We want our own robot mower in the range next spring, for owners of lawns up to about 2,000 m² who won't dig in a boundary wire. One powered unit beside the dock is fine, but nothing else may go into the garden. It should go once over such a lawn in two days, on slopes up to 25 degrees, and leave the grass anywhere from 35 to 50 mm, set from the phone. The cut must be at least 210 mm wide. It lives outside and gets hosed down, so IP45. Two hours' mowing per charge, at 65 W on average. It has to pass IEC 60335-2-107, with the blades still within two seconds of a stop or a lift. It will bump into trees and garden chairs at full speed and must survive that.

Keep it within 620 x 500 x 280 mm for the box and the hedges, and under 15 kg, because one person has to carry it. The dock exists already. Its probe is 14 mm wide, comes in level from the front, 89 mm above the ground, and has two spring contacts 12 mm apart. It charges a 22.4 V pack with 25.6 V at 3 A. The mower may arrive 25 mm off to either side and must still find it.

We'll sell 10,000 a year under our name and have them built under contract. The factory is a plastics moulder that also assembles. Its largest press takes a part of about 600 x 500 mm, and it can't weld plastic housings. Our service people need to get inside anyway. The shelf price is €1,300, so it can't leave the factory above €480.

---

## What the lawn asks for

- **Area.** A 234 mm cut, less a tenth for overlap, at 0.39 m/s for two hours covers 590 m². With a tenth lost in turning, 2,000 m² takes four runs. Three charges of about 2.6 h lie between them: 16 h in all.
- **Slope.** At the 15 kg limit, 25 degrees and a rolling drag of 0.1, the push is 147 x (0.42 + 0.09) = 75 N.
- **Energy.** 65 W for two hours is 130 Wh.
- **Collision.** 13 kg at 0.39 m/s carries 1 J.
- **Safety.** Stop, lift and bump each need a sensor that works through a sealed wall.

## Choosing the layout

| Question | Taken | Alternative | Why it loses |
|---|---|---|---|
| Finding its place | Corrected satellite fixes plus a camera | Scanning laser | Costs too much under €480; one base beside the dock is allowed |
| Drive | Two rear wheels, two front casters | The same driven axle in front | Uphill it carries only 0.50 of the weight and needs a grip of 1.0; at the rear it carries 0.81 and needs 0.63 |
| Cutter | Disc with three swinging blades | Rigid bar, 234 x 40 x 2 | The bar stores 33 J at 3,000 rpm; one 2.6 g blade carries 1.3 J and folds back |
| Cutting width | 234 mm | 300 mm | Its guard would overlap the casters' turning circle by 9 mm, and the area doesn't need it |
| Caster wheel | 70 mm | 80 mm | It would pass the skirt by 2 mm, and the shell moves 4 mm sideways |
| Bump sensing | Floating shell | Contact strip on the nose | The strip can't sense a lift |

The grip figures assume a centre of mass 90 mm ahead of the rear axle and 118 mm high. The battery lies behind the axle to help with this.

## Climbing on two wheels

The wheels are 194 mm over their lugs. Each needs 75 x 0.097 / 2 = 3.6 Nm. The bought 42 mm planetary gearmotor gives 4.5 Nm rated and 9 Nm peak at 38 rpm, which sets the 0.39 m/s.

Shorted windings only slow a wheel, so with them alone a stopped mower would creep on a slope. Each gearmotor therefore has a brake at its rear end that closes without current. With the mower askew on 25 degrees, one wheel takes √(0.5² + (90 / 385)²) = 0.55 of the pull, or 147 x 0.42 x 0.097 x 0.55 = 3.3 Nm. The brake's 0.04 Nm holds 0.04 x 169 = 6.8 Nm at the wheel. The tyres must hold too: nose down, the rear wheels carry only 0.50 of the weight. Less the casters' drag of 0.04, standing still then needs a grip of (0.42 - 0.04) / 0.50 = 0.76, more than the climb. The brakes are 22 mm long and leave 24 mm between them, where a single stand carries the main board's rear edge.

An outboard ball bearing in the motor mount carries the wheel together with the gearbox's own bearing. With 60 N on one wheel, bending in the 12 mm shaft is about 10 MPa. The shaft slides into that bearing and is bonded, so no press force goes through the gearbox.

Each caster stem turns in two 608 bearings, with 15 mm of trail. The stem also slides 8 mm. When the nose leaves the ground, the wheels drop and magnets on the stems tell two potted switches.

## Cutting without reaching toes

An 80 W motor turns the disc directly, with 0.25 Nm at 3,000 rpm. The guard's rim hangs 5 mm below the blades at every height. Grass enters at the front through 17 slots 8 mm wide. The rim is 3.5 mm thick because a stone that passes under the nose strikes it first.

Motor, guard and disc rise together over 30 mm on two steel rods. An M8 screw of 1.25 mm lead locks itself, so the height holds without current. The 0.06 Nm gearmotor drives it through 2:1 gears. That gives about 100 N at a sixth efficiency, against some 15 N of weight plus the bellows. The screw stands only 15 mm from the line through the rods, and the sleeves are 25 mm long. At a friction of 0.3 they would cock only beyond 25 / (2 x 0.3) = 42 mm, so they don't.

## A shell that feels bumps and lifts

Four sprung posts carry the shell. It can go 9 mm back and 5 mm forward. Magnets over linear sensors report a bump. After 3 mm, two rubber buffers of 31 N/mm each take over: ½ x 62 x 6² gives 1.1 J in the remaining 6 mm.

Lifting the shell raises the rear posts, whose magnets switch Hall boards inside the lid. The rear bumper is the carrying grip. It slides up 9 mm on four bosses and takes the shell's tail with it, so a carried mower reports itself. The stop button on the mower's back moves a magnet over a third such board. A stop or a lift then shorts the blade motor's windings, which brakes it.

## Keeping the hose out

With no plastic welding, and service wanted, tub and lid close with 14 screws on a silicone seal. The lid's tongue squeezes its 2.4 mm height by 0.6. A bellows closes the opening round the moving motor cup. Each drive mount has an O-ring and a shaft seal.

## Power, dock and leads

25.6 V suits seven lithium iron phosphate cells in series. The bought pack holds 157 Wh, which gives 157 / 65 = 2.4 h. Holding the two wheel brakes open takes 6 W; even on top of the 65 W that leaves 157 / 71 = 2.2 h. The funnel is 72 mm wide inside, so a 14 mm probe may enter 29 mm off. The contacts stand on a tongue that begins close behind the mouth, where the funnel is still 68 mm wide. A probe 25 mm off therefore passes 25 - 7 - 6 = 12 mm beside them. Before release the funnel must centre the probe ahead of the contacts, and be tried from 25 mm off. That takes depth from the front beam, which has little strength to spare, and from the tub behind it; whether the dock's probe reaches so far in must still be checked. The main board carries a 15 A fuse; all motors at their peak and the open brakes draw 13 A.

Several of the long leads lie in moulded forks. The nose leads end in a sealed M12 plug. The lid's leads have a spare loop, so that it can stand on edge while they are unplugged.

## What gets made from what

| Pieces | Material | Process and what it asks |
|---|---|---|
| Shell | ASA, painted | Injection moulded in one piece; one slide for the charging mouth |
| Tub, lid, front beam, tower, motor cup, guard, disc, wheel hubs, motor mounts | PA6-GF30 | Injection moulded; draft, even walls, cored bosses |
| Console, hood, fascia, funnel | PC-ABS | Injection moulded |
| Bumper, stop button, wheel covers | ASA | Injection moulded |
| Wheel treads; caster tyres | TPE; TPU | Moulded over their hubs |
| Rim seal; bellows and boots; keypad | Silicone; EPDM; chloroprene | Pressed |
| Blades | 420 stainless | Blanked, hardened, ground |
| Blade screws | 23MnB4 steel | Headed, hardened |
| Disc hub | A380 aluminium | Die cast, hole broached to a D |
| Caster forks | 304 stainless rod | Bent |
| Lead screw; its gear | 303 stainless; acetal | Turned; injection moulded |
| Overlay, camera window | PC | Die cut |

At 10,000 a year the shell repays a moulding tool. A thermoformed one couldn't carry the screw bosses for the post sockets and would need every opening trimmed.

## Building and opening it

The bumper and the drives go onto the tub first. The nose follows as one unit with beam, funnel and casters, then the height unit, battery and boards. Lid and console are built aside, and the lid is screwed down. Wheels and disc follow, and the shell snaps onto its posts last. Service runs the other way; blades come off from below with one screw each.

## Check against the brief

| Target | Verdict |
|---|---|
| 620 x 500 x 280 mm | Met: about 560 x 450 x 250 |
| Under 15 kg | Met by estimate: 13 kg |
| Cut of 210 mm; grass 35 to 50 mm | Met: 234; 30 to 60, by motor and radio |
| 2,000 m² in two days | Met by calculation: 16 h |
| 25 degrees | Torque met: 3.6 of 4.5 Nm; brakes met by rating: 3.3 of 6.8 Nm, to be tested at 25 degrees; grip on wet grass to be tested, climbing and standing nose down; short of 0.63 and 0.76, the treads need deeper lugs |
| Two hours at 65 W | Battery met while new, 2.4 h at 65 W, or 2.2 h with the brakes on top; a tenth of its capacity lost makes that 1.99 h, so its maker must state how it ages; the draw is to be tested |
| Dock, 25 mm off | Missed: the mouth takes 29 mm, but a probe 25 mm off passes beside the contacts; to be tested with a new funnel. Height met, 89 mm; the contacts are 12 mm over their outer faces, and their fit on the dock's springs is to be tried |
| Charging at 25.6 V, 3 A | Met by rating: two 2 A poles of the nose plug for each side |
| Surviving bumps | Shell, square on with the drives coasting: not shown, as 1.1 J against 1 J leaves out the motors' rotors, which turn 169 times as fast as the wheels; their inertia must be added and the buffers matched to it; a hit on one corner: to be tested; a caster against a kerb: missed, the fork bends |
| IP45, IEC 60335-2-107, two-second stop | Stop missed when any one wheel is lifted; the rest to be tested |
| No wire; 10,000 a year | Met; processes chosen for that volume |
| In the range next spring | Not shown: tools, trials and the open changes need a dated plan |
| Press of 600 x 500 mm; no welded housing; service access | Met: the shell, about 555 x 415, is the largest moulding; the lid is screwed |
| €480 | Not costed, which must be done before tools are ordered; served by two driven wheels instead of four, no scanning laser, bought gearmotors and a one-piece shell; the wheel brakes add to it |

A trade-off I accept:

- A strip of 108 mm stays uncut along a wall.

Two faults to mend before release:

- The wheel arch ends 102 mm behind the axle and the lugs reach 97, so with the shell 5 mm forward no gap is left. The shell's wall there is only about 4 mm thick, so arch and wall must both move back.
- The front beam has little margin when one caster hits a rigid step of its own radius at full speed, and the fork would bend. Its 7.9 mm rod yields at 215 MPa x 49 mm³ / 57 mm = 185 N on the wheel, and 1 J would take over 5 mm at that force. Fork and beam need more strength or spring.

One more fault could hurt someone, and it too must change before release:

- Tilting by one wheel is left to the inertial sensor, which must allow 25 degrees for slopes; by then the wheel is 385 x 0.42 = 162 mm up with the blades turning. The lift sensing must catch any one raised wheel, and a trial on a rough lawn must show that hollows don't trip it, since only the keypad restarts the mower. The casters' switches trip the blade only together, and the rear wheels turn in fixed mounts that can't drop; how each wheel is to report by itself has still to be worked out.

The model doesn't yet have these changes or the new funnel: it still leaves one raised wheel to the inertial sensor, and has its charging contacts close behind the mouth.

design.py (build123d, millimetres) builds the pieces and their assembly, and ends with product, the parts list, where each made piece names the folder of its shop programs. Its other words: bodies: what moves as one, the first standing still; joins: how the copies of a body hold; joints: a tree, each at 0 in the pose drawn; stops: copies that meet at the end of a range; loops: pins that close a linkage; couples: gears, screws, belts and cables; followers: pushed along until they touch; rolls: how it runs on the floor; springs: their two ends; cables: drawn only; order: each copy with the way it comes from, and how far; show: about six seconds of the product at work; along: threaded on before the wire is fixed; bends: pressed aside as the other moves; yearly: how many are made in a year; spec: the ratings, loads, sizes and flows of such a product; drives: what moves each axis; tools: tool points with their payload. Part 1 of 4:

FILE: design.py
"""Wire-free robotic lawn mower. The nose points to -y; the origin is on the ground under the middle of the rear axle."""

import math
from functools import cache

from build123d import *


ADD, CUT, KEEP, ASIDE = Mode.ADD, Mode.SUBTRACT, Mode.INTERSECT, Mode.PRIVATE
SIDES = (-1, 1)
DRAFT = 1
ROOT_R, SEAT_R, GROOVE_R = 1.3, 0.8, 0.4  # inside corners of mouldings: between walls, beside a chamfered mate, in a seal's groove
SHUT_OFF = 4  # lean of an edge along which the mould's halves close on each other

# Running gear
WHEEL_R, TYRE_R, RIM_R, RIM_BORE_R = 97, 90, 84.3, 81.3
WHEEL_X, WHEEL_W = 192.5, 39
AXLE_Z = WHEEL_R
LUGS, LUG_ROOT, LUG_TIP, LUG_TURN = 15, 7.5, 5.5, 4
COVER_R, COVER_WALL, SPOKES, SPOKE_TURN = 81, 2.6, 6, 16
CASTER_Y, CASTER_W = -325, 35
CASTER_X, CASTER_R = 105, 35

# Shell
SHELL_WALL, WALL = 3.5, 3
SKIRT_Z, NOSE_LIP_Z, TAIL_LIP_Z, PLATEAU_Z = 34, 52, 110, 240
DECK_Y, DECK_Z, DECK_SLOPE = -372, 167, 13.1  # front edge of the deck, and its rise toward the rear
# From the middle of the nose round to the middle of the tail:
# shoulder x, y, z; deck edge x, y; wall lean; pad thickness and height; lip thickness and height
HULL = [
    (0, -417, 143, 0, -374, 4, 0, 119, 6, 55),
    (40, -417, 143, 38, -374, 4, 0, 119, 6, 55),
    (78, -416, 144, 72, -373, 4, 0, 119, 6, 55),
    (90, -415, 144, 84, -373, 4, 0, 117, 6, 55),
    (96, -414, 145, 90, -372, 4, 0, 117, 5, 55),
    (101, -413.5, 145, 95, -371.5, 4, 5, 118, 0, 55),
    (107, -412, 145.5, 101, -371, 4, 5, 121, 0, 55),
    (116, -409, 146.5, 109, -369.5, 4, 5, 121, 0, 55),
    (129, -402, 149, 121, -366, 3.5, 5, 122, 0, 55),
    (144, -389, 151, 133, -357, 3, 5, 124, 0, 55),
    (152, -378, 153, 139, -350, 2.5, 5, 126, 0, 55),
    (156, -370, 154, 142, -344, 2, 5, 127, 0, 55),
    (158.5, -364, 155, 144, -339, 2, 5, 125, 0, 55),
    (160.5, -358, 156, 145.5, -335, 1.5, 0, 124, 0, 55),
    (162, -351, 157.5, 147, -329, 1.5, 0, 124, 0, 55),
    (163, -340, 159.5, 148, -320, 1.5, 0, 127, 0, 55),
    (163, -320, 163, 150, -303, 1.5, 0, 130, 0, 55),
    (163, -270, 174, 151, -260, 1.5, 0, 140, 0, 65),
    (163, -210, 187, 150, -205, 1.5, 0, 150, 0, 75),
    (163, -140, 201, 144, -140, 1.5, 0, 160, 0, 85),
    (163, -100, 209, 136, -105, 1.5, 0, 165, 0, 95),
    (163, -55, 215, 125, -66, 1.5, 0, 170, 0, 105),
    (163, 0, 217, 124, -10, 1.5, 0, 174, 0, 114),
    (163, 52, 217, 123, 25, 1.5, 0, 174, 0, 114),
    (160, 82, 217, 120, 42, 1.5, 0, 174, 3, 114),
    (142, 104, 216, 110, 52, 1.5, 0, 174, 9, 114),
    (116, 109, 216, 95, 55, 1.5, 0, 174, 11, 114),
    (100, 109, 216, 83, 55, 1.5, 0, 174, 13, 114),
    (88, 109, 216, 73, 55, 1.5, 8, 174, 6, 114),  # width of the tail's panel
    (70, 109, 216, 58, 55, 1.5, 8, 174, 6, 114),
    (35, 109, 216, 29, 55, 1.5, 8, 174, 6, 114),
    (0, 109, 216, 0, 55, 1.5, 8, 174, 6, 114),
]
# From behind the wheel, over it and down to the skirt: root on the hull, crease, rim of the arch, edge of the arch
FENDER = [
    ((143, 106, 100), (161, 106, 100), (181, 105, 100), (192, 95, 100)),
    ((143, 105, 134), (161, 104, 134), (180, 103, 134), (191, 93, 132)),
    ((143, 98, 166), (160, 96, 165), (179, 93, 163), (190, 83, 157)),
    ((160, 78, 196), (174, 77, 194), (188, 75, 190), (195, 67, 180)),
    ((163, 43, 217), (181, 43, 215), (199, 42, 210), (202, 38, 197)),
    ((163, -2, 222), (181, -1, 220), (200, 0, 216), (203, 0, 203)),
    ((163, -62, 217), (181, -52, 215), (200, -41, 209), (203.5, -36, 197)),
    ((164, -140, 201), (181, -112, 193), (201, -75, 191), (204, -66, 181)),
    ((164, -216, 182), (182, -178, 166), (202, -100, 163), (205, -89, 157)),
    ((164, -278, 151), (183, -238, 137), (203, -116, 129), (205.5, -104, 125)),
    ((165, -312, 110), (184, -274, 100), (204, -122, 94), (206, -111, 93)),
    ((166, -321, 65), (184.5, -281, 62), (205, -125, 60), (207, -114, 60)),
    ((167, -323, 20), (186, -283, 20), (206, -127, 20), (208, -116, 20)),
]
ARCH = [(102, 95), (97, 134), (73, 179), (38, 199), (0, 204), (-42, 196), (-80, 170), (-103, 127), (-113, 77), (-117, 25)]
OPENING = [(127, -138, 45), (127, -300, 42), (89, -318, 14), (90, -450, 0)]  # for the console; one side
NOTCH_Z, LEDGE_Y, RETURN = 129, -396, 13
MOUTH_W, MOUTH_H, MOUTH_R, MOUTH_Z = 91, 50, 14, 92
STOP_Y, STOP_W, STOP_L, STOP_TOP = -8, 112, 68, 247
STOP_OPENING = (160, 98, 22)

# Console, camera hood and fascia
SKIN = 2.5
CONSOLE_UP, SEAT_DOWN, GASKET_T, GASKET_SQUEEZE = 4, 20, 3, 1  # console and the lid's seat, measured from the deck
CONSOLE_FOOT, NECK_W = (238, 157, 40, 0, -220.5), 154
POD_Z, POD_TOP, POD_BASE_Z, POD_BASE = 221.5, (216, 114, 38, 0, -222), 188, (226, 144, 42, 0, -224)
POD_REAR, POD_SLOPE = POD_TOP[4] + POD_TOP[1] / 2, 2.5  # the top falls from POD_Z at its rear edge
OVERLAY, OVERLAY_T = (196, 94, 30, 0, -223), 0.5
DISPLAY_W, DISPLAY_L, DISPLAY_Y = 90, 42, -217
LEDGE, LEDGE_T = 3, 1  # rim of the display's window
LEDGE_Z = POD_Z - OVERLAY_T - LEDGE_T
KEYS, KEY_W, KEY_L = [(-42, -255), (-14, -255), (14, -255), (42, -255), (59, -212), (69, -230)], 14, 12
PANEL_Z, PANEL, PANEL_HOLES = 205.5, (172, 91, 16, 0, -229.5), [(-78, -193), (78, -193), (-72, -263), (72, -263), (0, -270)]  # display board
CONSOLE_SCREWS, CONSOLE_BOSS_Z = [(97, -200), (97, -245)], 203
HOOD_W, HOOD_R, HOOD_REAR, HOOD_SCREWS, HOOD_BOSS_Z = 130, 11, (-272, 212), [(54, -308), (54, -352)], 188
FACE_Y, FACE_Z, FACE_LEAN, FACE_H = -369.5, 172, 27, 37  # the camera's face leans forward
SILL_W, SILL_DROP, SILL_DEPTH = HOOD_W - 2 * SKIN + 0.4, 3, 8
WINDOW, WINDOW_T, FACE_GROOVE = (117, 24, 7, 0, 19.5), 1.2, (125, 31.5, 8.5, 0, 18.75)
LENS_X, LENS_D, EYES, CAMERA_SCREWS, CAMERA_DEPTH = -10.5, 21, [(4, 4), (18, 6)], [(-32, 19.5), (32, 19.5)], 9
ANTENNA_Y, ANTENNA_Z, PLATE, PLATE_T = -326, 191, (90, 54, 12), 0.76
ANTENNA_SCREWS = [(-38, ANTENNA_Y), (38, ANTENNA_Y)]
DECK_HOLE, GROMMET_Z, GROMMET_D, GROMMET_WAYS, NECK_LEAD = (-53, -330), 184, 12, 2.8, 2.5  # the lamps' and the sensor's plugs pass the hole
FASCIA_Y, FASCIA_Z, FASCIA_LEAN, FASCIA_DEPTH = -389, 132.5, 22.5, 8
FASCIA = [(79, 0, 12), (84, 14, 20), (84, 29, 3), (75, 33, 3), (75, 41.5, 1)]
LAMP_X, LAMP_V, LAMP = 47, 23, [(24, -15.8, 8), (24, 15.8, 8), (-20, 12, 5), (-25, 6.5, 4), (-25, -6.5, 4), (-20, -12, 5)]
SENSOR_D, SENSOR_SEAT, SENSOR_SUNK = 12, 18.5, 0.5  # the range sensor looks level, from a wedge in the leaning fascia
FASCIA_SCREWS, LED_BOARD, LAMP_ROOM_X, APRON_Z = [(16, 8), (16, 35)], (46, 24, 2), 75.5, 129.5

# Charging funnel
FUNNEL_Y, FUNNEL_BACK = -405, -380  # 3 behind the shell's nose at the end of a bump
THROAT_Z, FUNNEL_RAILS, FUNNEL_RECESS = 88, 5.5, [(33, 112), (27, 117)]
FUNNEL_SCREWS, BLOCK = [(-24, 98), (24, 98)], (20, 20, 4, 0, 91)
CONTACT_X, CONTACT_Z, CONTACT_Y, CONTACT_L, CONTACT_W, CONTACT_T = 5.4, 89, -401, 32, 8, 1.21
CONTACT = [(0, -CONTACT_W / 2, 2), (CONTACT_L, -CONTACT_W / 2, 1), (CONTACT_L, CONTACT_W / 2, 1), (0, CONTACT_W / 2, 2)]

# Chassis
TUB_WALL, RIM_Z, FLOOR_Z, WELL_Z, STEP_Y = 3.5, 136, 92, 58, -38
TUB = [(135, 85, 25), (135, -280, 30), (68, -328, 20), (68, -358, 15)]
GROOVE_W, GROOVE_D, FLANGE_W, FLANGE_T, SEAL_W, SEAL_H = 4.4, 3, 7.4, 3, 3, 2.4
TONGUE_W, TONGUE_H = 2.6, 1.2
RIM_EARS = [(60, 96.5, 90), *[(146.5, y, 0) for y in (58, -52, -125, -195, -262)], (84, -331, -54)]  # screw, and the way its ear points
RIM_SCREWS, EAR, EAR_BOSS_H, GUSSET_V, GUSSET_H = [ear[:2] for ear in RIM_EARS], [(-16, 12), (6, 7.5, 5)], 14, 6.4, 13
GATE_TAB = (12, 16, 1, 146.5, -160)
SIDE_GUARD_X, SIDE_GUARD_Z = 130.5, 38
SKIDS, SKID_PITCH = 6, 40  # an even number, as the main board's middle stand is cored from below
LID_Z, COLLAR_Z, TURRET_Z, TURRET, LOOM_HOLE = 179, 191, 218, (172, 168, 14, 0, -26), (20, 36, 8, -74, -222)
BUMPER_Y, BUMPER_SCREWS, BUMPER_RISE, BUMPER_PLAY = 97, [(88, 88), (30, 77)], 9, 0.3  # the bumper is the carrying grip: it slides up and lifts the shell's tail
BEAM_Z, BEAM_FRONT, BEAM_END, BEAM_SCREWS = 81, -366, 157, [(52, -331), (28, -345)]  # the beam's ends stop the shell sideways
BUFFER_X, BUFFER_Y, BUFFER_Z, BUFFER_D, BUFFER_L, HORN_W = 65, -393.5, 100, 15, 20, 22
HORN = [(BUFFER_X + HORN_W / 2, BEAM_FRONT, 3), (BUFFER_X + HORN_W / 2, BUFFER_Y, 1), (BUFFER_X - HORN_W / 2, BUFFER_Y, 1), (BUFFER_X - HORN_W / 2, BEAM_FRONT, 3)]
BEAM = [(100, -315, 8), (114, -295, 6), (BEAM_END, -295, 10), (BEAM_END, -338, 12), (125, BEAM_FRONT, 20), *HORN]
BEAM_WINDOW, BEAM_WINDOW_AT, BEAM_CLIPS = (12, 14, 2), (83, -353), [(66, -354), (40, -358), (19, -354)]  # a drop sensor passes the window; its lead is woven through the ribs
BULKHEAD_AT, BULKHEAD_D, VENT_AT = (0, -335), 16, (-98, -235)
FLOOR_RIBS, NOSE_LEADS_X, COAX_CLIP, BUMP_CLIP_Y = (-85, -122, -215), -118, (67, -135, 191), -64
PILOT_4, PILOT_3, PILOT_2 = 3.3, 2.35, 1.8  # cored holes for thread-forming screws
MAGNET_SEAT = 6.1  # for a bonded 6 x 3 magnet
LEAD_IN, PRESS = 0.5, 0.08  # chamfer of a bore; by how much a moulded seat is under its bearing

# Electrics
BOARD_T = 1.6
BATTERY, BATTERY_Y, PAD, PAD_T, PAD_SQUEEZE = (190, 54, 72), 50.5, (176, 22, 3), 4, 1
STRAP_W, STRAP_T, STRAP_X, STRAP_Z = 48, 1.52, 112, 80
MAIN_Z, MAIN_Y, MAIN_BOARD = 124, -27, (190, 86, 4)
MAIN_HOLES = [(89, -37), (30, -37), (0, 36), (-30, -37), (-89, -37)]  # the middle stand rises between the wheel brakes
PLUGS = {"right wheel": (-60, -35), "blade": (0, -35), "left wheel": (60, -35), "height": (-36, -28), "home": (20, -28), "charge": (-88, -27), "battery": (-20, 37),
         "casters": (-36, 37), "console": (-26, 1), "vision": (84, -27), "rtk": (84, -17), "lid": (39, 27)}
PANEL_PLUGS = {"loom": (-76, -222), "right lamp": (-28, -249), "range": (0, -247), "left lamp": (28, -249)}
CONSOLE_LINES = ["+5V", "GND", "LAMP", "KEYS", "SCK", "MOSI", "DC", "CS", "SCL", "SDA", "WAKE"]
VISION_Y, VISION_Z, VISION_SCREWS, SPREADER_T, SPREADER_W, SPREADER_L, SPREADER_H = -261, 104, [(44, -21), (44, 21)], 3.04, 134, 56, 30
RTK_AT, RTK_Z, RTK_PITCH = (100, -160), 104, 52
HALL_BOARD, HALL_PITCH, HALL_GAP = (30, 12, 2), 22, 4.5

# Wheel drive
MOUNT_X, MOUNT_T, MOUNT_BORE, MOUNT_SCREW = 149, 4.4, 50, 26
GEARBOX_D, GEARBOX_PCD, SHAFT_HEX, HEX_FROM, HEX_TO = 42, 35, 10, 26, 48
BRAKE_D, BRAKE_L = 34, 22  # at the rear end of each wheel's motor
SHAFT_D = 11.98  # 12 g6: it slides into its bearing, so that no press force passes through the gearbox
BEARING_AT, WEB_Z, HOOKS, HOOK_W, HOOK_Z = 11.4, 4.5, 6, 13, 3.5
HUB_BOSS_R, HUB_RINGS, RIB_TIP = 8.5, (43, 67), 2.1

# Casters; the stem slides in its bearings, so that the wheel drops when the mower is lifted
TRAIL, ROD_D, BEND_R, CRANK_Z, CRANK_ANGLE, LEG_X, AXLE_END = 15, 7.938, 12, 80, 60, 28, 17
STEM_BEARINGS, AXLE_BEARINGS, COLLAR_L, COLLAR_BORE, AXLE_THREAD, STEM_THREAD = (92, 116), (-11, 0), 5, 8, 12, 10
DROP, POT_D, POT_H, DROP_SENSOR, DROP_PITCH = 8, 12, 5, (12, 41, 7), 34
STEM_Y, STEM_TOP = CASTER_Y - TRAIL, STEM_BEARINGS[1] + 7 + DROP
DROP_SENSOR_Z = STEM_TOP + POT_H + 2

# Cutter and height unit
CUT_Y, CUT_Z, CUT_TRAVEL = -170, 45, 15
DISC_R, DISC_Z, BLADES, PIVOT_R, DISC_SCREW_R = 97.5, 55, 3, 89.2, 16
BLADE_L, BLADE_W, BLADE_T, BLADE_EYE, BEVEL = 35, 18, 0.61, 7, 20
GUARD_R, GUARD_Z, CUP_Z, MOTOR_Z, MOTOR_PCD, SPINDLE_D, SPINDLE_END = 126, 73.8, 75, 78, 38, 12, 60
GUARD_EDGE, GUARD_RIM, COMB_SLOTS, COMB_PITCH, COMB_W, COMB_H = CUT_Z - 5, 3.5, 17, 6, 8, 9  # the rim ends below the blades; grass comes in through a comb, which keeps fingers out
INSERT_D, INSERT_L = 5.6, 8  # hole and length of a standard M4 heat-set insert
CUP_D, CUP_TOP, SLEEVE_Z, DOME_D, DOME_Z, DOME_HOLE = 68, 148, (135, 160), 120, 114, 73
DOME_ROOF, FOLD_R, BELLOWS_R, BELLOWS_T, BELLOWS_SQUEEZE = DOME_Z - TUB_WALL, (37.2, 43), 48.5, 1.5, 0.3
RING_R, RING_T, RING_SCREWS, RING_SCREW_R = (44.6, 55.6), 4, 6, 52
GUIDE, GUIDE_SEAT, SLEEVE_BORE = (33, 33), 8.15, 8.2  # the line through the rods is only 15 from the lead screw, so that the sleeves do not cock
BRACE = (4, 12, 24)  # a sleeve's web: where it starts in the cup's wall, leaves the flange and reaches the sleeve's top
SCREW_V, NUT_PITCH, HOME = 48, 24, (46, 2)
MODULE, GEAR_TEETH, PINION_TEETH, GEAR_Z, LEAD = 1, 36, 18, 185, 1.25
PINION_V = SCREW_V + MODULE * (GEAR_TEETH + PINION_TEETH) / 2
FENCE, FENCE_Z = [(21.5, SCREW_V - 21.5, 20), (21.5, SCREW_V + 14, 20), (12, PINION_V + 12, 10)], 194  # keeps leads out of the gears
TOWER_Z, ROOF_Z, TOWER_FEET, THRUST_Z, GEARMOTOR_PITCH = 120, 175, [(69, -25), (69, 70)], 177, 17

# Shell posts, with heights from the floor of a post's well
FRONT_POST, REAR_POST = (132, -318, FLOOR_Z), (104, 22, 158)
WELL_H, CAP_PITCH, CAP_T, LIFT = 21, 29, 3, 6
LEAN = [-20, 11]  # of a post, with the shell pushed 9 back or 5 forward
COIL_Z, STUD_Z, BALL_Z, BALL_D, SOCKET_Z, SOCKET_PITCH = 29, 55, 68, 12, 62, 33
PEG_D, PEG_L, NECK_D, THROAT_D, GATE_FLAT = 8.19, 7, 6.2, 9.4, 8.2
TETHER_D, TETHER_HOLE, TETHER_Z, FERRULE_D, FERRULE_L = 1.5, 2, (33, 67.5), 4, 5
BOOT_Z = (WELL_H + CAP_T, COIL_Z - 1, STUD_Z, STUD_Z + 3)  # ends of the boot's lower and upper cuff
CUFF_R, CUFF_WALL, CUFF_GRIP, BEAD_R, REBATE_R, CUFF_LIP = 8, 1.6, 0.4, 9, 6.5, 1.5  # the cuffs hook under the cap's bead and into the stud's rebate
CAP_RING, CAP_GROOVE = (20, 1.5), (10.05, 12, 1.15)  # the O-ring that shuts a well; radii and depth of its groove
BUMP_AT, BUMP_GAP, SENSOR_V = (40, -90), 3, -2.6  # the shell's magnets over the lid; the sensors' line on their boards

# Stop button
HINGE_Y, HINGE_Z, ARM_X, STOP_ANGLE, BEZEL_Z = 44, 226, 40, 3.5, 234
BEZEL_SCREWS, STOP_SPRING_Y, STOP_MAGNET_Y, STOP_PEG_Z = [(73, -50), (73, 43)], -5, -30, 222.85
BEZEL, DRAIN_X, DRAIN_W, DRAIN_H = [(83, -60, 10), (83, 53, 10)], 60, 12, 4  # rain that passes the button leaves by notches in the bezel's foot
RAIN_X, RAIN_PITCH, RAIN_DISH, RAIN_Z = 68, 10, (11, 22, 5), BEZEL_Z - 1.5  # a pair of electrodes stands in a dish at each side


def rise(run, degrees):
    return run * math.tan(math.radians(degrees))


def polar(r, degrees):
    return r * math.cos(math.radians(degrees)), r * math.sin(math.radians(degrees))


def deck(y):
    """Height of the sloping deck."""
    return DECK_Z + rise(y - DECK_Y, DECK_SLOPE)


def pod_top(y):
    return POD_Z - rise(POD_REAR - y, POD_SLOPE)


def both(half):
    """Corners or places of the right side, followed by those of the left."""
    return [*half, *[(-p[0], *p[1:]) for p in reversed(half)]]


def oblong(w, h, r=0, u=0, v=0):
    return [(u + i * w / 2, v + j * h / 2, r) for i, j in ((1, -1), (1, 1), (-1, 1), (-1, -1))]


def anticlockwise(corners):
    area = sum(a[0] * b[1] - a[1] * b[0] for a, b in zip(corners, [*corners[1:], corners[0]]))
    return [(*c, 0)[:3] for c in (corners if area > 0 else corners[::-1])]


def legs(corners):
    """Each corner with its radius and the directions in which the outline comes and goes."""
    corners = anticlockwise(corners)
    points = [Vector(u, v) for u, v, _ in corners]
    return [(p, c[2], (p - points[k - 1]).normalized(), (points[(k + 1) % len(points)] - p).normalized()) for k, (p, c) in enumerate(zip(points, corners))]


def grown(corners, by):
    """The outline moved outward."""
    out = []
    for p, r, come, go in legs(corners):
        q = p + Vector(come.Y + go.Y, -come.X - go.X) * (by / (1 + come.dot(go)))
        out.append((q.X, q.Y, r and max(r + by * math.copysign(1, come.cross(go).Z), 0.5)))
    return out


def outline(corners):
    """A face from corners (u, v) or (u, v, radius)."""
    ends, edges = [], []
    for p, r, come, go in legs(corners):
        back = rise(r, come.get_angle(go) / 2)
        ends.append((p - come * back, p + go * back, come))
    for (start, end, come), following in zip(ends, [*ends[1:], ends[0]]):
        if (end - start).length > 1e-6:
            edges.append(Edge.make_tangent_arc(start, come, end))
        if (following[0] - end).length > 1e-6:
            edges.append(Edge.make_line(end, following[0]))
    return Face(Wire(edges, sequenced=True))


def pad(corners, start, end, draft=DRAFT, mode=ADD, on=Plane.XY):
    """Extrudes an outline from one level of a plane to another; it narrows on the way by the draft."""
    if draft < 0:
        corners, start, end, draft = grown(corners, rise(abs(end - start), -draft)), end, start, -draft
    face = on.offset(start) * outline(corners)
    if face.normal_at().dot(on.z_dir) * (end - start) < 0:
        face = -face
    solid = Solid.extrude_taper(face, on.z_dir * (end - start), draft) if draft else Solid.extrude(face, on.z_dir * (end - start))
    if mode != ASIDE:
        add(solid, mode=mode)
    return solid


def across(corners, half, mode=ADD):
    """Extrudes a side view (y, z) to both sides."""
    return pad(corners, -half, half, 0, mode, Plane.YZ)


def pegs(places, d, start, end, draft=0.6, mode=ADD, on=Plane.XY):
    """Round bosses or holes of diameter d at the start level, which narrow toward the end level."""
    length, way = abs(end - start), on.z_dir * math.copysign(1, end - start)
    seats = [Plane(on.from_local_coords((u, v, start)), x_dir=on.x_dir, z_dir=way) for u, v in places]
    solids = [Solid.make_cone(d / 2, d / 2 - rise(length, draft), length, seat) if draft else Solid.make_cylinder(d / 2, length, seat) for seat in seats]
    if mode != ASIDE:
        add(solids, mode=mode)
    return solids


def lead_ins(places, d, mouth, inward, on=Plane.XY):
    """Chamfers the mouths of bores that go up (1) or down (-1) from a level."""
    pegs(places, d + 2 * LEAD_IN, mouth, mouth + inward * 1.5 * LEAD_IN, 45, CUT, on)


def turned(profile, mode=ADD, at=(0, 0, 0)):
    """Revolves a half section (r, z) about z."""
    solid = Pos(*at) * Solid.revolve(Plane.XZ * outline(profile), 360, Axis.Z)
    if mode != ASIDE:
        add(solid, mode=mode)
    return solid


def inside_corners(builder, where=lambda middle: True, sine=0.5):
    """The edges of a piece at which two faces meet in a sharp hollow corner."""
    seen, corners = {}, []
    for face in builder.faces():
        for edge in face.edges():
            if where(middle := edge.position_at(0.5)):
                normal = face.normal_at(middle)
                if edge in seen and normal.cross(seen[edge]).dot(edge.tangent_at(0.5)) < -sine:
                    corners.append(edge)
                seen[edge] = normal
    return corners


def along(*rooms):
    """Picks the corners that border on these solids."""
    return lambda middle: all(room.distance_to(middle) < 0.01 for room in rooms)


def ring_of(r, count, first=0):
    return [polar(r, first + 360 * k / count) for k in range(count)]


def inset(sections, wall):
    """Sections of a sculpted face, moved into the material."""
    out = []
    for k, section in enumerate(sections):
        before, after = sections[max(k - 1, 0)], sections[min(k + 1, len(sections) - 1)]
        moved = []
        for i, p in enumerate(section):
            along = after[i] - before[i]
            a, b = (along.cross(section[j + 1] - section[j]).normalized() for j in (max(i - 1, 0), min(i, len(section) - 2)))
            moved.append(p - (a + b) * (wall / (1 + a.dot(b))))
        out.append(moved)
    return out


def skin(sections, blends, degree):
    """Faces that flow through a row of sections, and the first and last rail. Each corner of a section is blended over the length given."""
    def rail(points):
        spans = len(points) - degree
        return Wire(Edge.make_bspline(points, [0] * degree + list(range(spans + 1)) + [spans] * degree, degree))

    first = last = rail([s[0] for s in sections])
    faces = []
    for i, blend in enumerate([*blends, 0], 1):
        corner = [s[i] for s in sections]
        if blend:
            come, go = ([s[i] + (s[j] - s[i]) * min(blend / (s[j] - s[i]).length, 0.45) for s in sections] for j in (i - 1, i + 1))
            rails = [rail(come), rail([(a + p * 2 + b) / 4 for a, p, b in zip(come, corner, go)]), rail(go)]
            faces += Shell.make_loft(rails).faces()
        else:
            rails = [rail(corner)]
        faces += Shell.make_loft([last, rails[0]], ruled=True).faces()
        last = rails[-1]
    return faces, first, last


def closed(faces, levels):
    """The solid within faces whose open ends lie at two heights."""
    for z in levels:
        rim = [e for f in faces for e in f.edges() if all(abs(e.position_at(t).Z - z) < 1e-4 for t in (0, 0.5, 1))]
        faces = [*faces, Face(Wire(rim))]
    return Solid(Shell(faces)).fix()


# ---------------------------------------------------------------- shell

def deck_line(wall=0):
    """Side view of all that lies under the deck."""
    return grown([(-470, deck(-470)), (-132, deck(-132), 60), (-108, 226, 40), (-70, PLATEAU_Z, 40), (160, PLATEAU_Z), (160, 0), (-470, 0)], -wall)


def hull(wall):
    low, high, sections = 20, 270, []
    for k, (x, y, z, deck_x, deck_y, lean, pad_t, pad_z, lip_t, lip_z) in enumerate(HULL):
        a, b = HULL[max(k - 1, 0)], HULL[min(k + 1, len(HULL) - 1)]
        out = Vector(b[1] - a[1], a[0] - b[0]).normalized()
        levels = [(low, pad_t + lip_t), (lip_z, pad_t + lip_t), (lip_z + 7, pad_t), (pad_z, pad_t), (pad_z + 6, 0), (z, 0)]
        section = [Vector(x, y, h) + out * (rise(z - h, lean) + proud) for h, proud in levels]
        edge = Vector(deck_x, deck_y, min(max(deck(deck_y), deck(-108) + (deck_y + 108) * 0.33 if deck_y > -108 else 0), PLATEAU_Z))
        sections.append([*section, edge + (edge - section[-1]) * 0.3])
    sections = inset(sections, wall)
    for k in (0, -1):
        sections[k] = [Vector(0, p.Y, p.Z) for p in sections[k]]
    sections = [[Vector(s[0].X, s[0].Y, low), *s[1:], Vector(s[-1].X, s[-1].Y, high)] for s in sections]
    faces, _, _ = skin(sections, [3, 4, 3, 3, 6, 0], 2)
    return closed([*faces, *[f.mirror(Plane.YZ) for f in faces]], (low, high))


def fender(wall):
    sections = []
    for points in FENDER:
        root, crease, rim, edge = map(Vector, points)
        belly = (crease + rim) / 2 + Vector((crease - rim).length / 24, 0, 0)
        sections.append([edge + (edge - rim), rim, belly, crease, root + (root - crease) * 0.6])
    levels = sections[0][0].Z, sections[-1][0].Z
    sections = inset(sections, -wall)
    for k, section in enumerate(sections):
        section += [Vector(100, section[-1].Y, section[-1].Z - 6), Vector(100, section[0].Y, section[0].Z), section[0]]
    for k, z in zip((0, -1), levels):
        sections[k] = [Vector(p.X, p.Y, z) for p in sections[k]]
    return closed(skin(sections, [2.5, 100, 4, 0, 0, 0], 3)[0], levels)


@cache
def console_well(wall):
    """The pocket in the deck whose sides turn down round the console."""
    with BuildPart() as well:
        pad(grown(both(OPENING), wall + 1), 250, NOTCH_Z - wall, 1.5)
        fillet(well.edges().group_by(Axis.Z)[0].filter_by(lambda e: e.center().Y > -440), 12 + wall)
    return well.part


@cache
def shell_body(wall):
    """The shell as a solid body, or the room inside it."""
    with BuildPart() as body:
        add(hull(wall))
        across(deck_line(wall), 250, KEEP)
        side = fender(wall)
        add([side, side.mirror(Plane.YZ)])
        add(console_well(wall), mode=CUT)
    return body.part


def shell_trim(by=0):
    """All that is open under the shell's edges: skirt, wheel arches and console well."""
    with BuildPart() as trim:
        across(grown([(-480, NOSE_LIP_Z), (-420, NOSE_LIP_Z, 10), (-397, SKIRT_Z, 30), (-60, SKIRT_Z), (-60, TAIL_LIP_Z), (180, TAIL_LIP_Z), (180, -10), (-480, -10)], by), 280)
        with BuildSketch(Plane.YZ) as arch:
            with BuildLine():
                points = [Vector(p) + (Vector(p) - Vector(0, AXLE_Z)).normalized() * by for p in ARCH]
                Spline(points)
                Polyline(points[-1], (points[0].X, points[-1].Y), points[0])
            make_face()
        extrude(amount=280, both=True)
        under = across(grown([(LEDGE_Y - rise(42, SHUT_OFF), 100), (LEDGE_Y, 142), (DECK_Y, DECK_Z - RETURN), (-120, deck(-120) - RETURN), (-120, 100)], by), 200, ASIDE)
        add(under & pad(both([(136, -128), (136, -325), (99, -340), (99, -420)]), 90, 250, 0, ASIDE))
    return trim.part


def mouth():
    return pad(oblong(MOUTH_W - 2, MOUTH_H - 2, MOUTH_R - 1, v=MOUTH_Z), 410, 440, -5, ASIDE, Plane.XZ)


def make_shell():
    room, well = shell_body(SHELL_WALL), console_well(SHELL_WALL)
    under_roof = along(Shell(across(deck_line(SHELL_WALL), 250, ASIDE).faces().filter_by(lambda f: f.normal_at().Z > 0.8)))
    with BuildPart() as shell:
        add(shell_body(0))
        add(room, mode=CUT)
        crease = [e for e in shell.edges().filter_by(GeomType.BSPLINE) if under_roof(e @ 0.5) and well.distance_to(e @ 0.5) > SHELL_WALL]
        fillet(crease, SHELL_WALL)  # behind the deck's edge
        fillet(inside_corners(shell, along(well, room)), ROOT_R)
        add(shell_trim(), mode=CUT)
        add(mouth(), mode=CUT)
        pad(oblong(*STOP_OPENING, v=STOP_Y), PLATEAU_Z - 8, PLATEAU_Z + 2, 0, CUT)
        for x, y, z in (FRONT_POST, REAR_POST):  # bosses for the post sockets
            for s in SIDES:
                ears, foot = both([(x, y + s * SOCKET_PITCH / 2)]), z + SOCKET_Z + 3
                roof = min(deck(ears[0][1]), PLATEAU_Z)
                add([b - h for b, h in zip(pegs(ears, 6.4, roof - SHELL_WALL / 2, foot, mode=ASIDE), pegs(ears, PILOT_3, foot, roof - SHELL_WALL - 1, 0.25, ASIDE))])
        magnets, foot = both([BUMP_AT]), TURRET_Z + BUMP_GAP
        add([boss & across(deck_line(SHELL_WALL / 2), 250, ASIDE) for boss in pegs(magnets, 10.2, PLATEAU_Z - 7, foot, mode=ASIDE)])
        pegs(magnets, 5.2, foot, PLATEAU_Z - 12.5, mode=CUT)
        pegs(magnets, MAGNET_SEAT, foot, foot + 3, 0, CUT)
    return shell.part


# ---------------------------------------------------------------- console, camera and lamps

FACE = Plane((0, FACE_Y, FACE_Z), (1, 0, 0), (0, *polar(-1, FACE_LEAN)))
FRONT = Plane((0, FASCIA_Y, FASCIA_Z), (1, 0, 0), (0, *polar(-1, -FASCIA_LEAN)))
LEVEL = Pos(0, LAMP_V, -SENSOR_SUNK) * Rot(X=FASCIA_LEAN)  # the range sensor's seat on the fascia


TILT = Pos(0, POD_REAR, POD_Z) * Rot(X=POD_SLOPE) * Pos(0, -POD_REAR, -POD_Z)


def over_pod(depth):
    """All that lies above a level under the pod's top."""
    return TILT * pad(oblong(300, 200, 0, *POD_TOP[3:]), POD_Z - depth, POD_Z + 20, 0, ASIDE)


def under_deck(up):
    return [(-420, deck(-420) + up), (-120, deck(-120) + up), (-120, 100), (-420, 100)]


def key_outline(key, by=0):
    return grown(oblong(KEY_W, KEY_L, 5, *key), by)


@cache
def console_body(wall):
    with BuildPart() as body:
        pad(grown(oblong(*CONSOLE_FOOT), -wall), 130, POD_Z - 1 - wall)
        pad(grown(both([(NECK_W / 2, -400), (NECK_W / 2, -314, 14), (104, -292), (104, -270)]), 1 - wall), APRON_Z - 3, 200)
        across(under_deck(CONSOLE_UP - wall), 150, KEEP)
        pad(oblong(300, 200), -FASCIA_DEPTH - wall, 60, 0, CUT, FRONT)
        with BuildPart() as pod:
            loft([place * Pos(Z=z - wall) * outline(grown(oblong(*o), -wall)) for place, z, o in ((Pos(), POD_BASE_Z, POD_BASE), (TILT, POD_Z, POD_TOP))])
            fillet(pod.faces().sort_by(Axis.Z)[-1].edges(), 3 - 0.8 * wall)
    return body.part


def console_trim(by=0):
    """The console ends on the gasket's slope, and its front wall hangs lower to carry the fascia."""
    seat = GASKET_T - GASKET_SQUEEZE - SEAT_DOWN
    return across(grown([(-420, APRON_Z), (-375, APRON_Z), (-362, deck(-362) - 10), (-305, deck(-305) - 10), (-303, deck(-303) + seat), (-100, deck(-100) + seat), (-100, 90), (-420, 90)], by), 150, ASIDE)


def front_holes():
    """Holes for screws, lamp leads and the range sensor; they run level through the leaning wall."""
    holes, sensor = [], LAMP_V + rise(FASCIA_DEPTH + SKIN / 2 - SENSOR_SUNK, FASCIA_LEAN)
    for places, w, h in ((both(FASCIA_SCREWS), 2.6, 3.4), (both([(LAMP_X, LAMP_V)]), 8, 8.4), ([(0, sensor)], SENSOR_D + 1, SENSOR_D + 1.4)):
        for u, v in places:
            x, y, z = FRONT.from_local_coords((u, v, -FASCIA_DEPTH - SKIN / 2))
            holes.append(pad(oblong(w, h, w / 2 - 0.1, x, z), -y - 5, -y + 5, -0.6, ASIDE, Plane.XZ))
    return holes


def pod_window():
    return pad(oblong(40, 7, 2, 0, -289.5), 180, 215, 0, ASIDE)


def window_seat():
    """The display's window lies on a ledge, and the overlay laps over its rim."""
    return TILT * pad(oblong(DISPLAY_W + 2 * LEDGE + 0.4, DISPLAY_L + 2 * LEDGE + 0.4, 3, 0, DISPLAY_Y), LEDGE_Z, POD_Z, -3, ASIDE)


def make_console():
    with BuildPart() as console:
        add(console_body(0))
        add(console_body(SKIN), mode=CUT)
        add(pad(oblong(210, SKIN, 0, 0, -296.5), 192, 160, 0.6, ASIDE) & console_body(SKIN / 2))  # sealing wall across the neck
        add(console_trim(), mode=CUT)
        fillet(inside_corners(console, along(console_body(SKIN))), ROOT_R)
        add(TILT * pad(grown(oblong(*OVERLAY), 0.2), POD_Z - OVERLAY_T, POD_Z + 1, 0, ASIDE), mode=CUT)
        for hole in (oblong(DISPLAY_W + 0.4, DISPLAY_L + 0.8, 2.2, 0, DISPLAY_Y), *(key_outline(key, 0.3) for key in KEYS)):
            pad(hole, POD_Z, PANEL_Z + 5, 0, CUT)
        for places, d, pilot, foot in ((PANEL_HOLES, 6.2, PILOT_3, PANEL_Z + BOARD_T), (both(CONSOLE_SCREWS), 8.2, PILOT_4, CONSOLE_BOSS_Z)):
            for x, y in places:
                pegs([(x, y)], d, pod_top(y) - SKIN + 0.7, foot)
                pegs([(x, y)], pilot, foot, pod_top(y) - SKIN, 0.25, CUT)
        for x, y in both(HOOD_SCREWS):
            low = deck(y) + CONSOLE_UP - SKIN
            add(pegs([(x, y)], 11.5, low - 2, HOOD_BOSS_Z + 2, mode=ASIDE)[0] - across(under_deck(CONSOLE_UP - SKIN / 2), 150, ASIDE))
            pegs([(x, y)], 7.5, low - 3, HOOD_BOSS_Z - 0.5, mode=CUT)
        pegs(both(HOOD_SCREWS), 3.3, HOOD_BOSS_Z - 1, HOOD_BOSS_Z + 3, 0, CUT)
        floor = deck(ANTENNA_Y) + CONSOLE_UP
        pegs(ANTENNA_SCREWS, 6.2, floor - SKIN / 2, ANTENNA_Z)
        pegs(ANTENNA_SCREWS, PILOT_3, ANTENNA_Z, floor, 0, CUT)
        add(pegs([DECK_HOLE], GROMMET_D + 4.6, floor - 6, GROMMET_Z, mode=ASIDE)[0] - across(under_deck(CONSOLE_UP - SKIN / 2), 150, ASIDE))
        pegs([DECK_HOLE], GROMMET_D + 0.2, floor - 7, GROMMET_Z, mode=CUT)
        add([window_seat(), pod_window(), *front_holes()], mode=CUT)
    return console.part


def gasket_outlines():
    w, length, r = CONSOLE_FOOT[:3]
    plan = oblong(w - 4, round(length / math.cos(math.radians(DECK_SLOPE))) - 4, r - 2)
    return [(u, v, r - 10) for u, v, r in grown(plan, 3)], grown(plan, -4)


def make_console_gasket():
    outside, inside = gasket_outlines()
    with BuildPart() as gasket:
        pad(outside, 0, GASKET_T, 0)
        pad(inside, 0, GASKET_T, 0, CUT)
    return gasket.part


def make_overlay():
    with BuildPart() as overlay:
        pad(oblong(*OVERLAY), 0, OVERLAY_T, 0)
        pad(oblong(DISPLAY_W + 0.2, DISPLAY_L + 0.2, 2.1, 0, DISPLAY_Y), 0, OVERLAY_T, 0, CUT)
        for key in KEYS:
            pad(key_outline(key, 0.3), 0, OVERLAY_T, 0, CUT)
    return overlay.part


def make_display_window():
    with BuildPart() as window:
        pad(oblong(DISPLAY_W + 2 * LEDGE, DISPLAY_L + 2 * LEDGE - 1, 3), 0, LEDGE_T)  # short of its seat, which leaves room for the gate's scar
        pad(oblong(DISPLAY_W, DISPLAY_L, 2), LEDGE_T, LEDGE_T + OVERLAY_T)
        pad(oblong(DISPLAY_W, DISPLAY_L, 2), 0, -0.5)
    return window.part


def make_keypad():
    board = PANEL_Z + BOARD_T
    mat = [(-53, -266, 3), (60, -266, 3), (80, -240, 3), (80, -202, 3), (49, -202, 3), (49, -244, 3), (-53, -244, 3)]
    with BuildPart() as keypad:
        add(pad(mat, board, POD_Z, mode=ASIDE) - over_pod(SKIN))
        add(pad(grown(mat, -1.5), board, POD_Z, mode=ASIDE) - over_pod(SKIN + 1), mode=CUT)
        for x, y in KEYS:
            under = pod_top(y) - SKIN - 0.5
            add(pad(key_outline((x, y)), under, POD_Z + 2, mode=ASIDE) - over_pod(-0.5))
            pegs([(x, y)], 4, under, board + 5.3)
    return keypad.part


def face_outline(below=0):
    return both([(HOOD_W / 2, -below), (HOOD_W / 2, FACE_H, HOOD_R)])


@cache
def hood_body(wall):
    y, z = HOOD_REAR
    rear = both([(HOOD_W / 2 + 0.5, 150), (HOOD_W / 2 + 0.5, z, HOOD_R)])
    flared = lambda corners: grown([(u + math.copysign(0.7, u) * (len(c) == 0), v, *c) for u, v, *c in corners], -wall)
    with BuildPart() as body:
        loft([FACE.offset(-SKIN) * outline(flared(face_outline(16))), Plane.XZ.offset(-y) * outline(flared(rear))])
    return body.part


def make_camera_hood():
    with BuildPart() as hood:
        add(hood_body(0))
        add(hood_body(SKIN), mode=CUT)
        add(hood_trim(), mode=CUT)
        for x, y in both(HOOD_SCREWS):
            roof = HOOD_REAR[1] - 1.2 - rise(HOOD_REAR[0] - y, 3)
            pegs([(x, y)], 6.2, roof, HOOD_BOSS_Z + 2)
            pegs([(x, y)], PILOT_3, HOOD_BOSS_Z + 2, roof - 1.5, 0.55, CUT)
    return hood.part


def hood_trim(by=0):
    """The hood stands on the console's deck and leans on the pod."""
    foot, top = POD_BASE[4] - POD_BASE[1] / 2, POD_REAR - polar(POD_TOP[1], POD_SLOPE)[0]
    pod = lambda z: (foot + (top - foot) * (z - POD_BASE_Z) / (pod_top(top) - POD_BASE_Z), z)
    return across(grown([(-420, deck(-420) + CONSOLE_UP), (pod(188.6)[0], deck(pod(188.6)[0]) + CONSOLE_UP), pod(225), (-240, 225), (-240, 120), (-420, 120)], by), 100, ASIDE)


def make_camera_bezel():
    v = WINDOW[4]
    with BuildPart() as bezel:
        pad(face_outline(SILL_DROP), -SKIN, 0)
        chamfer(bezel.edges().group_by(Axis.Z)[-1], 1)
        pad(oblong(SILL_W, SILL_DROP + 0.4, 0, 0, (0.4 - SILL_DROP) / 2), -SKIN, -SILL_DEPTH, SHUT_OFF)  # sill, sealed to the console's deck
        add(FACE.to_local_coords(across(under_deck(CONSOLE_UP), 100, ASIDE)), mode=CUT)
        lip = both([(HOOD_W / 2 - SKIN - 0.2, 3, 2), (HOOD_W / 2 - SKIN - 0.2, FACE_H - SKIN - 2, HOOD_R - SKIN)])
        pad(lip, -SKIN, -SKIN - 2.5)
        pad(grown(lip, -1.6), -SKIN - 2.5, -SKIN, mode=CUT)
        pad(grown(oblong(*WINDOW), 0.2), 0, -WINDOW_T, 0, CUT)
        add(pad(oblong(*FACE_GROOVE), 0, -0.6, 10, ASIDE) - pad(grown(oblong(*FACE_GROOVE), -1.3), -0.6, 0, 10, ASIDE), mode=CUT)
        pegs([(LENS_X, v)], LENS_D + 0.4, 0, -SKIN, 0, CUT)
        for x, d in EYES:
            pegs([(x, v)], d, 0, -SKIN, 0, CUT)
        pegs(CAMERA_SCREWS, 5, -SKIN, -CAMERA_DEPTH)
        pegs(CAMERA_SCREWS, PILOT_2, -CAMERA_DEPTH, -SKIN, 0, CUT)
    return bezel.part


def make_camera_window():
    v = WINDOW[4]
    with BuildPart() as window:
        pad(oblong(*WINDOW), -WINDOW_T, 0, 0)
        pegs([(LENS_X, v)], LENS_D, 0, -WINDOW_T, 0, CUT)
        for x, d in EYES:
            pegs([(x, v)], d - 0.6, 0, -WINDOW_T, 0, CUT)
    return window.part


def make_ground_plate():
    with BuildPart() as plate:
        pad(oblong(*PLATE), 0, PLATE_T, 0)
        pegs([(x, 0) for x, _ in ANTENNA_SCREWS], 3.4, 0, PLATE_T, 0, CUT)
    return plate.part


def make_fascia():
    room, behind = oblong(14.6, 17, 7.2, 0, LAMP_V + 1.8), LEVEL * pad(oblong(40, 40), -SKIN, -20, 0, ASIDE)
    with BuildPart() as fascia:
        pad(both(FASCIA), -FASCIA_DEPTH, 0)
        pad(grown(both(FASCIA), -2), -FASCIA_DEPTH, -SKIN, mode=CUT)
        pad(grown(room, 3), -SKIN + 0.5, -FASCIA_DEPTH)  # this collar and the two walls close the lamps' room against the console
        for s in SIDES:
            pad(oblong(1.6, FASCIA[-1][1] - 2, 0, s * LAMP_ROOM_X, FASCIA[-1][1] / 2), -SKIN + 0.5, -FASCIA_DEPTH)
            lamp = [(s * (LAMP_X + u), LAMP_V + v, r) for u, v, r in LAMP]
            pad(grown(lamp, 0.1), 0, -SKIN, 0, CUT)
            pad(grown(lamp, 1), 0, -0.8, 35, CUT)
        pegs([(0, LAMP_V)], SENSOR_SEAT - 0.4, 0, 4, 3)
        add(pegs([(0, LAMP_V)], SENSOR_SEAT + 0.8, 5, -5, 3, ASIDE)[0] & LEVEL * pad(oblong(40, 40), 0, 20, 0, ASIDE), mode=CUT)
        pegs([(0, LAMP_V + 0.5)], SENSOR_D + 0.6, 4, -FASCIA_DEPTH, mode=CUT)
        add([hollow & behind for hollow in (pad(room, -FASCIA_DEPTH, -SKIN, mode=ASIDE), *pegs([(0, LAMP_V + 0.5)], SENSOR_D + 2, -FASCIA_DEPTH, 4, mode=ASIDE))], mode=CUT)
        pegs(both(FASCIA_SCREWS), 5, -SKIN, -FASCIA_DEPTH)
        pegs(both(FASCIA_SCREWS), PILOT_2, -FASCIA_DEPTH, -1.5, mode=CUT)
    return fascia.part


def make_lamp_lens():
    with BuildPart() as lens:
        pad(LAMP, -SKIN, -0.6)
        add(pad(grown(LAMP, 1.6), -SKIN, -SKIN - 1.2, mode=ASIDE) & pad(oblong(60, 27), -5, 0, 0, ASIDE))
        pad(grown(LAMP, -2.5), -SKIN - 1.2, -SKIN, mode=CUT)
    return lens.part


# ---------------------------------------------------------------- charging funnel

def funnel_cone(wall):
    (wide, high), (narrow, low), front, back = (36 + wall, 14 + wall), (15 + wall, 7 + wall), FUNNEL_Y + 2, FUNNEL_BACK + wall
    side = across([(front, MOUTH_Z - high), (back, THROAT_Z - low), (back, THROAT_Z + low), (front, MOUTH_Z + high)], 50, ASIDE)
    return side & pad(both([(wide, front), (narrow, back)]), 50, 130, 0, ASIDE)

def make_funnel():
    front, back = -FUNNEL_Y, -FUNNEL_BACK
    with BuildPart() as funnel:
        pad(oblong(MOUTH_W + 12, MOUTH_H + 8, MOUTH_R + 3, v=MOUTH_Z), front - 4.5, front - 2, on=Plane.XZ)
        pad(both(FUNNEL_RECESS), front - 2, front - 3, mode=CUT, on=Plane.XZ)
        pad(oblong(82, 40, 7, v=MOUTH_Z), front - 2, front, on=Plane.XZ)
        pad(oblong(77, 35, 4.5, v=MOUTH_Z), front, front - 2, mode=CUT, on=Plane.XZ)
        pad(oblong(6, 6, 0.5, v=MOUTH_Z + 22), front - 3, front - 0.5, on=Plane.XZ)
        add(funnel_cone(SKIN + 0.3))
        pad(grown(oblong(*BLOCK), 3), front - 10, back - SKIN - 0.3, 0.7, on=Plane.XZ)
        pegs(FUNNEL_SCREWS, 8.2, front - 12, -BEAM_FRONT, on=Plane.XZ)
        add(funnel_cone(0), mode=CUT)
        for s in SIDES:  # rails that lead the dock's probe to the contacts
            pad(oblong(1.8, 3.6, 0, s * FUNNEL_RAILS, THROAT_Z - 9.4), back + 4, front - 3, 0.6, on=Plane.XZ)
        pad(grown(oblong(*BLOCK), 0.45), front - 2, back - 4, 0.6, CUT, Plane.XZ)
        pegs(FUNNEL_SCREWS, PILOT_4, -BEAM_FRONT, back + 6, 0.55, CUT, Plane.XZ)
    return funnel.part


def make_contact_block():
    back, z = -FUNNEL_BACK - SKIN - 0.3, BLOCK[4]
    with BuildPart() as block:
        pad(grown(oblong(*BLOCK), 2.5), back - 2, back, on=Plane.XZ)
        pad(oblong(*BLOCK), back, back + 2, 0.7, on=Plane.XZ)
        pad(both([(9.9, z - 5, 0.5), (9.9, z + 9.9, 4)]), back + 2, back + 19, 0.7, on=Plane.XZ)
        pad(oblong(15, 20, 2, v=z - 4), back + 19, back + 2, 0.7, CUT, Plane.XZ)
        pad(oblong(2 * CONTACT_X - CONTACT_T - 0.1, 11, 1.5, v=CONTACT_Z), back + 2, -CONTACT_Y + 1, 0.7, on=Plane.XZ)
        pad(oblong(5.5, 7, 0.5, v=CONTACT_Z), back - 2, -CONTACT_Y - 1, 0.7, CUT, Plane.XZ)
        for s in SIDES:
            pad(oblong(CONTACT_T, CONTACT_W, 0, s * CONTACT_X, CONTACT_Z), back + 2, back - 2, -0.7, CUT, Plane.XZ)
    return block.part


def make_charging_contact():
    with BuildPart() as contact:
        pad(CONTACT, 0, CONTACT_T, 0)
        pegs([(CONTACT_L - 3.2, 0)], 2, 0, CONTACT_T, 0, CUT)  # solder eye
    return contact.part


# ---------------------------------------------------------------- chassis

def about_cutter(places):
    return [(u, CUT_Y + v) for u, v in places]


def cap_screws(x, y):
    return [(x, y + s * CAP_PITCH / 2) for s in SIDES]


def post_well(x, y, z, hanging):
    """The wall of a well for a post's plunger, with bosses for its cap above; a hanging well has two more for a Hall board below."""
    top, holes = z + WELL_H, [(x + s * HALL_PITCH / 2, y) for s in SIDES]
    wall = (top - 1, z - 3) if hanging else (z - 1, top)
    pegs([(x, y)], 24.6, *wall)
    pegs(cap_screws(x, y), 7, wall[0], top - 12 if hanging else top)
    if hanging:
        pegs(holes, 5.8, top - 1, z - 3 - HALL_GAP)
        pegs(holes, PILOT_2, z - 3 - HALL_GAP, z - 1.5, 0, CUT)


def well_bores(x, y, z):
    top = z + WELL_H
    bore = pegs([(x, y)], 19, top, z, mode=ASIDE)[0]
    add(bore.fillet(ROOT_R, bore.edges().group_by(Axis.Z)[0]), mode=CUT)
    lead_ins([(x, y)], 19, top, -1)
    pegs(cap_screws(x, y), PILOT_3, top, top - 10, 0.25, CUT)


def on_ears(solids):
    """Copies at each rim screw of what is drawn about a screw whose ear points along x."""
    right = [Pos(x, y) * Rot(Z=turn) * solid for x, y, turn in RIM_EARS for solid in solids]
    return [*right, *(solid.mirror(Plane.YZ) for solid in right)]


def ear_plan():
    return spun(both([(v, -u, *r) for u, v, *r in EAR]), 90)


def cable_fork(x, y, root, tip, gap):
    """Two fingers that hold leads which run along y."""
    for s in SIDES:
        pad(oblong(2.2, 6, 0.6, x + s * (gap / 2 + 1.1), y), root, tip, 0.6)


@cache
def tub_body(wall):
    floor = [(120, WELL_Z), (STEP_Y + 1, WELL_Z, 11), (STEP_Y - 1, FLOOR_Z, 9), (-400, FLOOR_Z), (-400, 200), (120, 200)]
    with BuildPart() as body:
        pad(grown(both(TUB), -wall), RIM_Z, WELL_Z - 5, 1.5)
        across(grown(floor, -wall), 200, KEEP)
        rim = body.faces().sort_by(Axis.Z)[-1].edges()
        bottom = body.faces().filter_by(lambda f: abs(f.normal_at().X) < 1e-6 and f.bounding_box().max.Z < FLOOR_Z + 5)
        fillet([e for e in bottom.edges() if sum(e in f.edges() for f in bottom) == 1 and e not in rim], 6 - wall)
        pegs([(0, CUT_Y)], DOME_D - 2 * (TUB_WALL - wall), FLOOR_Z - 1, DOME_Z - TUB_WALL + wall, 1.5, CUT)
    return body.part


def mount_screws():
    return [(i * MOUNT_SCREW, AXLE_Z + j * MOUNT_SCREW) for i in SIDES for j in SIDES]


def main_holes():
    return [(u, MAIN_Y + v) for u, v in MAIN_HOLES]


def vision_screws():
    return [(u, VISION_Y + v) for u, v in both(VISION_SCREWS)]


def rtk_screws():
    return [(RTK_AT[0], RTK_AT[1] + s * RTK_PITCH / 2) for s in SIDES]


def ring_screws():
    return ring_of(RING_SCREW_R, RING_SCREWS)


def make_tub():
    floor, well, plan, guides = FLOOR_Z + TUB_WALL, WELL_Z + TUB_WALL, both(TUB), about_cutter(both([GUIDE]))
    bosses = ((about_cutter(both(TOWER_FEET)), 8.8, floor, TOWER_Z, PILOT_4), (both([(STRAP_X, BATTERY_Y)]), 8.8, well, STRAP_Z, PILOT_4),
              (vision_screws(), 6.4, floor, VISION_Z, PILOT_3), (rtk_screws(), 6.4, floor, RTK_Z, PILOT_3))
    stands = (([p for p in main_holes() if p[1] > STEP_Y], well), ([p for p in main_holes() if p[1] < STEP_Y], floor))
    with BuildPart() as tub:
        add(tub_body(0))
        pad(grown(plan, FLANGE_W), RIM_Z, RIM_Z - GROOVE_D - FLANGE_T)
        for s in SIDES:
            pegs([(0, AXLE_Z)], MOUNT_BORE + 8, s * 131, s * MOUNT_X, on=Plane.YZ)
            pegs(mount_screws(), 9, s * 131, s * MOUNT_X, on=Plane.YZ)
            pad(oblong(4, 180, 1.5, s * SIDE_GUARD_X, -174), floor, SIDE_GUARD_Z)
        for k in range(SKIDS):  # skids under the battery well
            pad(oblong(2.6, 96, 1, SKID_PITCH * (k - (SKIDS - 1) / 2), 24), WELL_Z + 1, WELL_Z - 6)
        fillet(inside_corners(tub), ROOT_R - 0.1)
        pegs(both(BUMPER_SCREWS), 8.8, -82, -BUMPER_Y - WALL - BUMPER_PLAY, on=Plane.XZ)
        for x, z in both(BUMPER_SCREWS):  # the bumper slides on the ends of these ribs
            pad(oblong(18, 2.8, 0, x, z), -82, -BUMPER_Y, 0.6, on=Plane.XZ)
        fillet(inside_corners(tub, lambda p: TUB[0][1] - 3 < p.Y < BUMPER_Y - 1), ROOT_R)
        add(on_ears([pad(ear_plan(), RIM_Z, RIM_Z - FLANGE_T - 1, mode=ASIDE), pad(oblong(14, 2.8, 0, -8), RIM_Z, RIM_Z - EAR_BOSS_H, mode=ASIDE)]))
        pegs(both(RIM_SCREWS), 9.4, RIM_Z, RIM_Z - EAR_BOSS_H)
        pad(oblong(*GATE_TAB), RIM_Z, RIM_Z - FLANGE_T - 1)
        add(tub_body(TUB_WALL), mode=CUT)
        groove = pad(grown(plan, GROOVE_W), RIM_Z, RIM_Z - GROOVE_D, 0, ASIDE) - pad(plan, RIM_Z, RIM_Z - GROOVE_D, 0, ASIDE)
        add(groove.fillet(GROOVE_R, groove.edges().group_by(Axis.Z)[0]), mode=CUT)
        # on the bellows' dome, blind bosses for its ring and the sockets of the guide rods
        pegs(about_cutter(ring_screws()), 6.4, DOME_Z - 1, DOME_Z + 5)
        pegs(guides, 13, DOME_Z - 1, SLEEVE_Z[0] - CUT_TRAVEL)
        # screw bosses, and hollow stands under the main board
        for places, d, low, top, _ in bosses:
            pegs(places, d, low - 1, top)
        for places, low in stands:
            pegs(places, 17, low - 1, MAIN_Z - 9, 1)
        pegs(main_holes(), 6.2, MAIN_Z - 10, MAIN_Z)
        pegs(both(BEAM_SCREWS), 8.8, floor - 1, FLOOR_Z + 15.5)
        # ribs that place the battery and stiffen the floor, and cradles under the gearmotors
        gearmotors = pegs([(0, AXLE_Z)], GEARBOX_D + 0.6, -135, 135, 0, ASIDE, Plane.YZ)[0]
        for s in SIDES:
            add([pad(oblong(2.2, 40, 0, s * (BATTERY[0] / 2 + 1.6), BATTERY_Y), well - 1, well + 10, mode=ASIDE),
                 pad(oblong(50, 2.2, 0, s * 65, BATTERY_Y - BATTERY[1] / 2 - 1.6), well - 1, well + 10, mode=ASIDE),
                 *[pad(oblong(2.6, 36, 0, s * x), well - 1, AXLE_Z - 14, 0.6, ASIDE) - gearmotors for x in (48, 108)],
                 *[pad(oblong(72, 2.2, 0, s * 95.5, y), floor - 1, floor + 6, mode=ASIDE) for y in FLOOR_RIBS]])
        fillet(inside_corners(tub, lambda p: p.Z < RIM_Z - EAR_BOSS_H - 1 and abs(p.X) < TUB[0][0] - TUB_WALL and p.Y < BUMPER_Y - 1), ROOT_R)
        add([pad(oblong(2.2, 3, 0, s * 60, BATTERY_Y + BATTERY[1] / 2 + 1.8), well - 1, well + 10, mode=ASIDE) for s in SIDES])
        pegs([(0, CUT_Y)], DOME_HOLE, DOME_Z, DOME_ROOF, mode=CUT)
        pegs(about_cutter(ring_screws()), PILOT_3, DOME_ROOF, DOME_Z + 3, 0.25, CUT)
        for places, _, low, top, pilot in bosses:
            pegs(places, pilot, top, max(low - 1, top - 14), 0.25, CUT)
            if top - low > 16:
                pegs(places, 4, low - TUB_WALL, top - 16.5, mode=CUT)
        for places, low in stands:
            pegs(places, 11.5, low - TUB_WALL, MAIN_Z - 12, 1, CUT)
        pegs(main_holes(), PILOT_3, MAIN_Z, MAIN_Z - 9.5, 0, CUT)
        for s in SIDES:
            pegs([(0, AXLE_Z)], MOUNT_BORE, s * MOUNT_X, s * 125, 0.5, CUT, Plane.YZ)
            lead_ins([(0, AXLE_Z)], MOUNT_BORE, s * MOUNT_X, -s, Plane.YZ)
            pegs(mount_screws(), PILOT_4, s * MOUNT_X, s * 133.7, 0.25, CUT, Plane.YZ)
        for y in FLOOR_RIBS:
            cable_fork(NOSE_LEADS_X, y, floor - 1, floor + 16, 7.6)
        pegs(guides, GUIDE_SEAT, SLEEVE_Z[0] - CUT_TRAVEL, DOME_Z, 0, CUT)
        lead_ins(guides, GUIDE_SEAT, SLEEVE_Z[0] - CUT_TRAVEL, -1)
        pegs(both(RIM_SCREWS), PILOT_4, RIM_Z, RIM_Z - 12.5, 0.25, CUT)
        pegs(both(BEAM_SCREWS), PILOT_4, FLOOR_Z, FLOOR_Z + 13, 0.25, CUT)
        pegs(both(BUMPER_SCREWS), PILOT_4, -BUMPER_Y - WALL - BUMPER_PLAY, -85, 0.25, CUT, Plane.XZ)
        pegs([BULKHEAD_AT], BULKHEAD_D + 0.3, FLOOR_Z, floor, 0, CUT)
        pegs([VENT_AT], 8, FLOOR_Z, floor, 0, CUT)
    return tub.part


def make_rim_seal():
    gap = (GROOVE_W - SEAL_W) / 2
    with BuildPart() as seal:
        pad(grown(both(TUB), gap + SEAL_W), 0, SEAL_H, 0)
        pad(grown(both(TUB), gap), 0, SEAL_H, 0, CUT)
        fillet(seal.edges().group_by(Axis.Z)[-1], 1.2)
    return seal.part
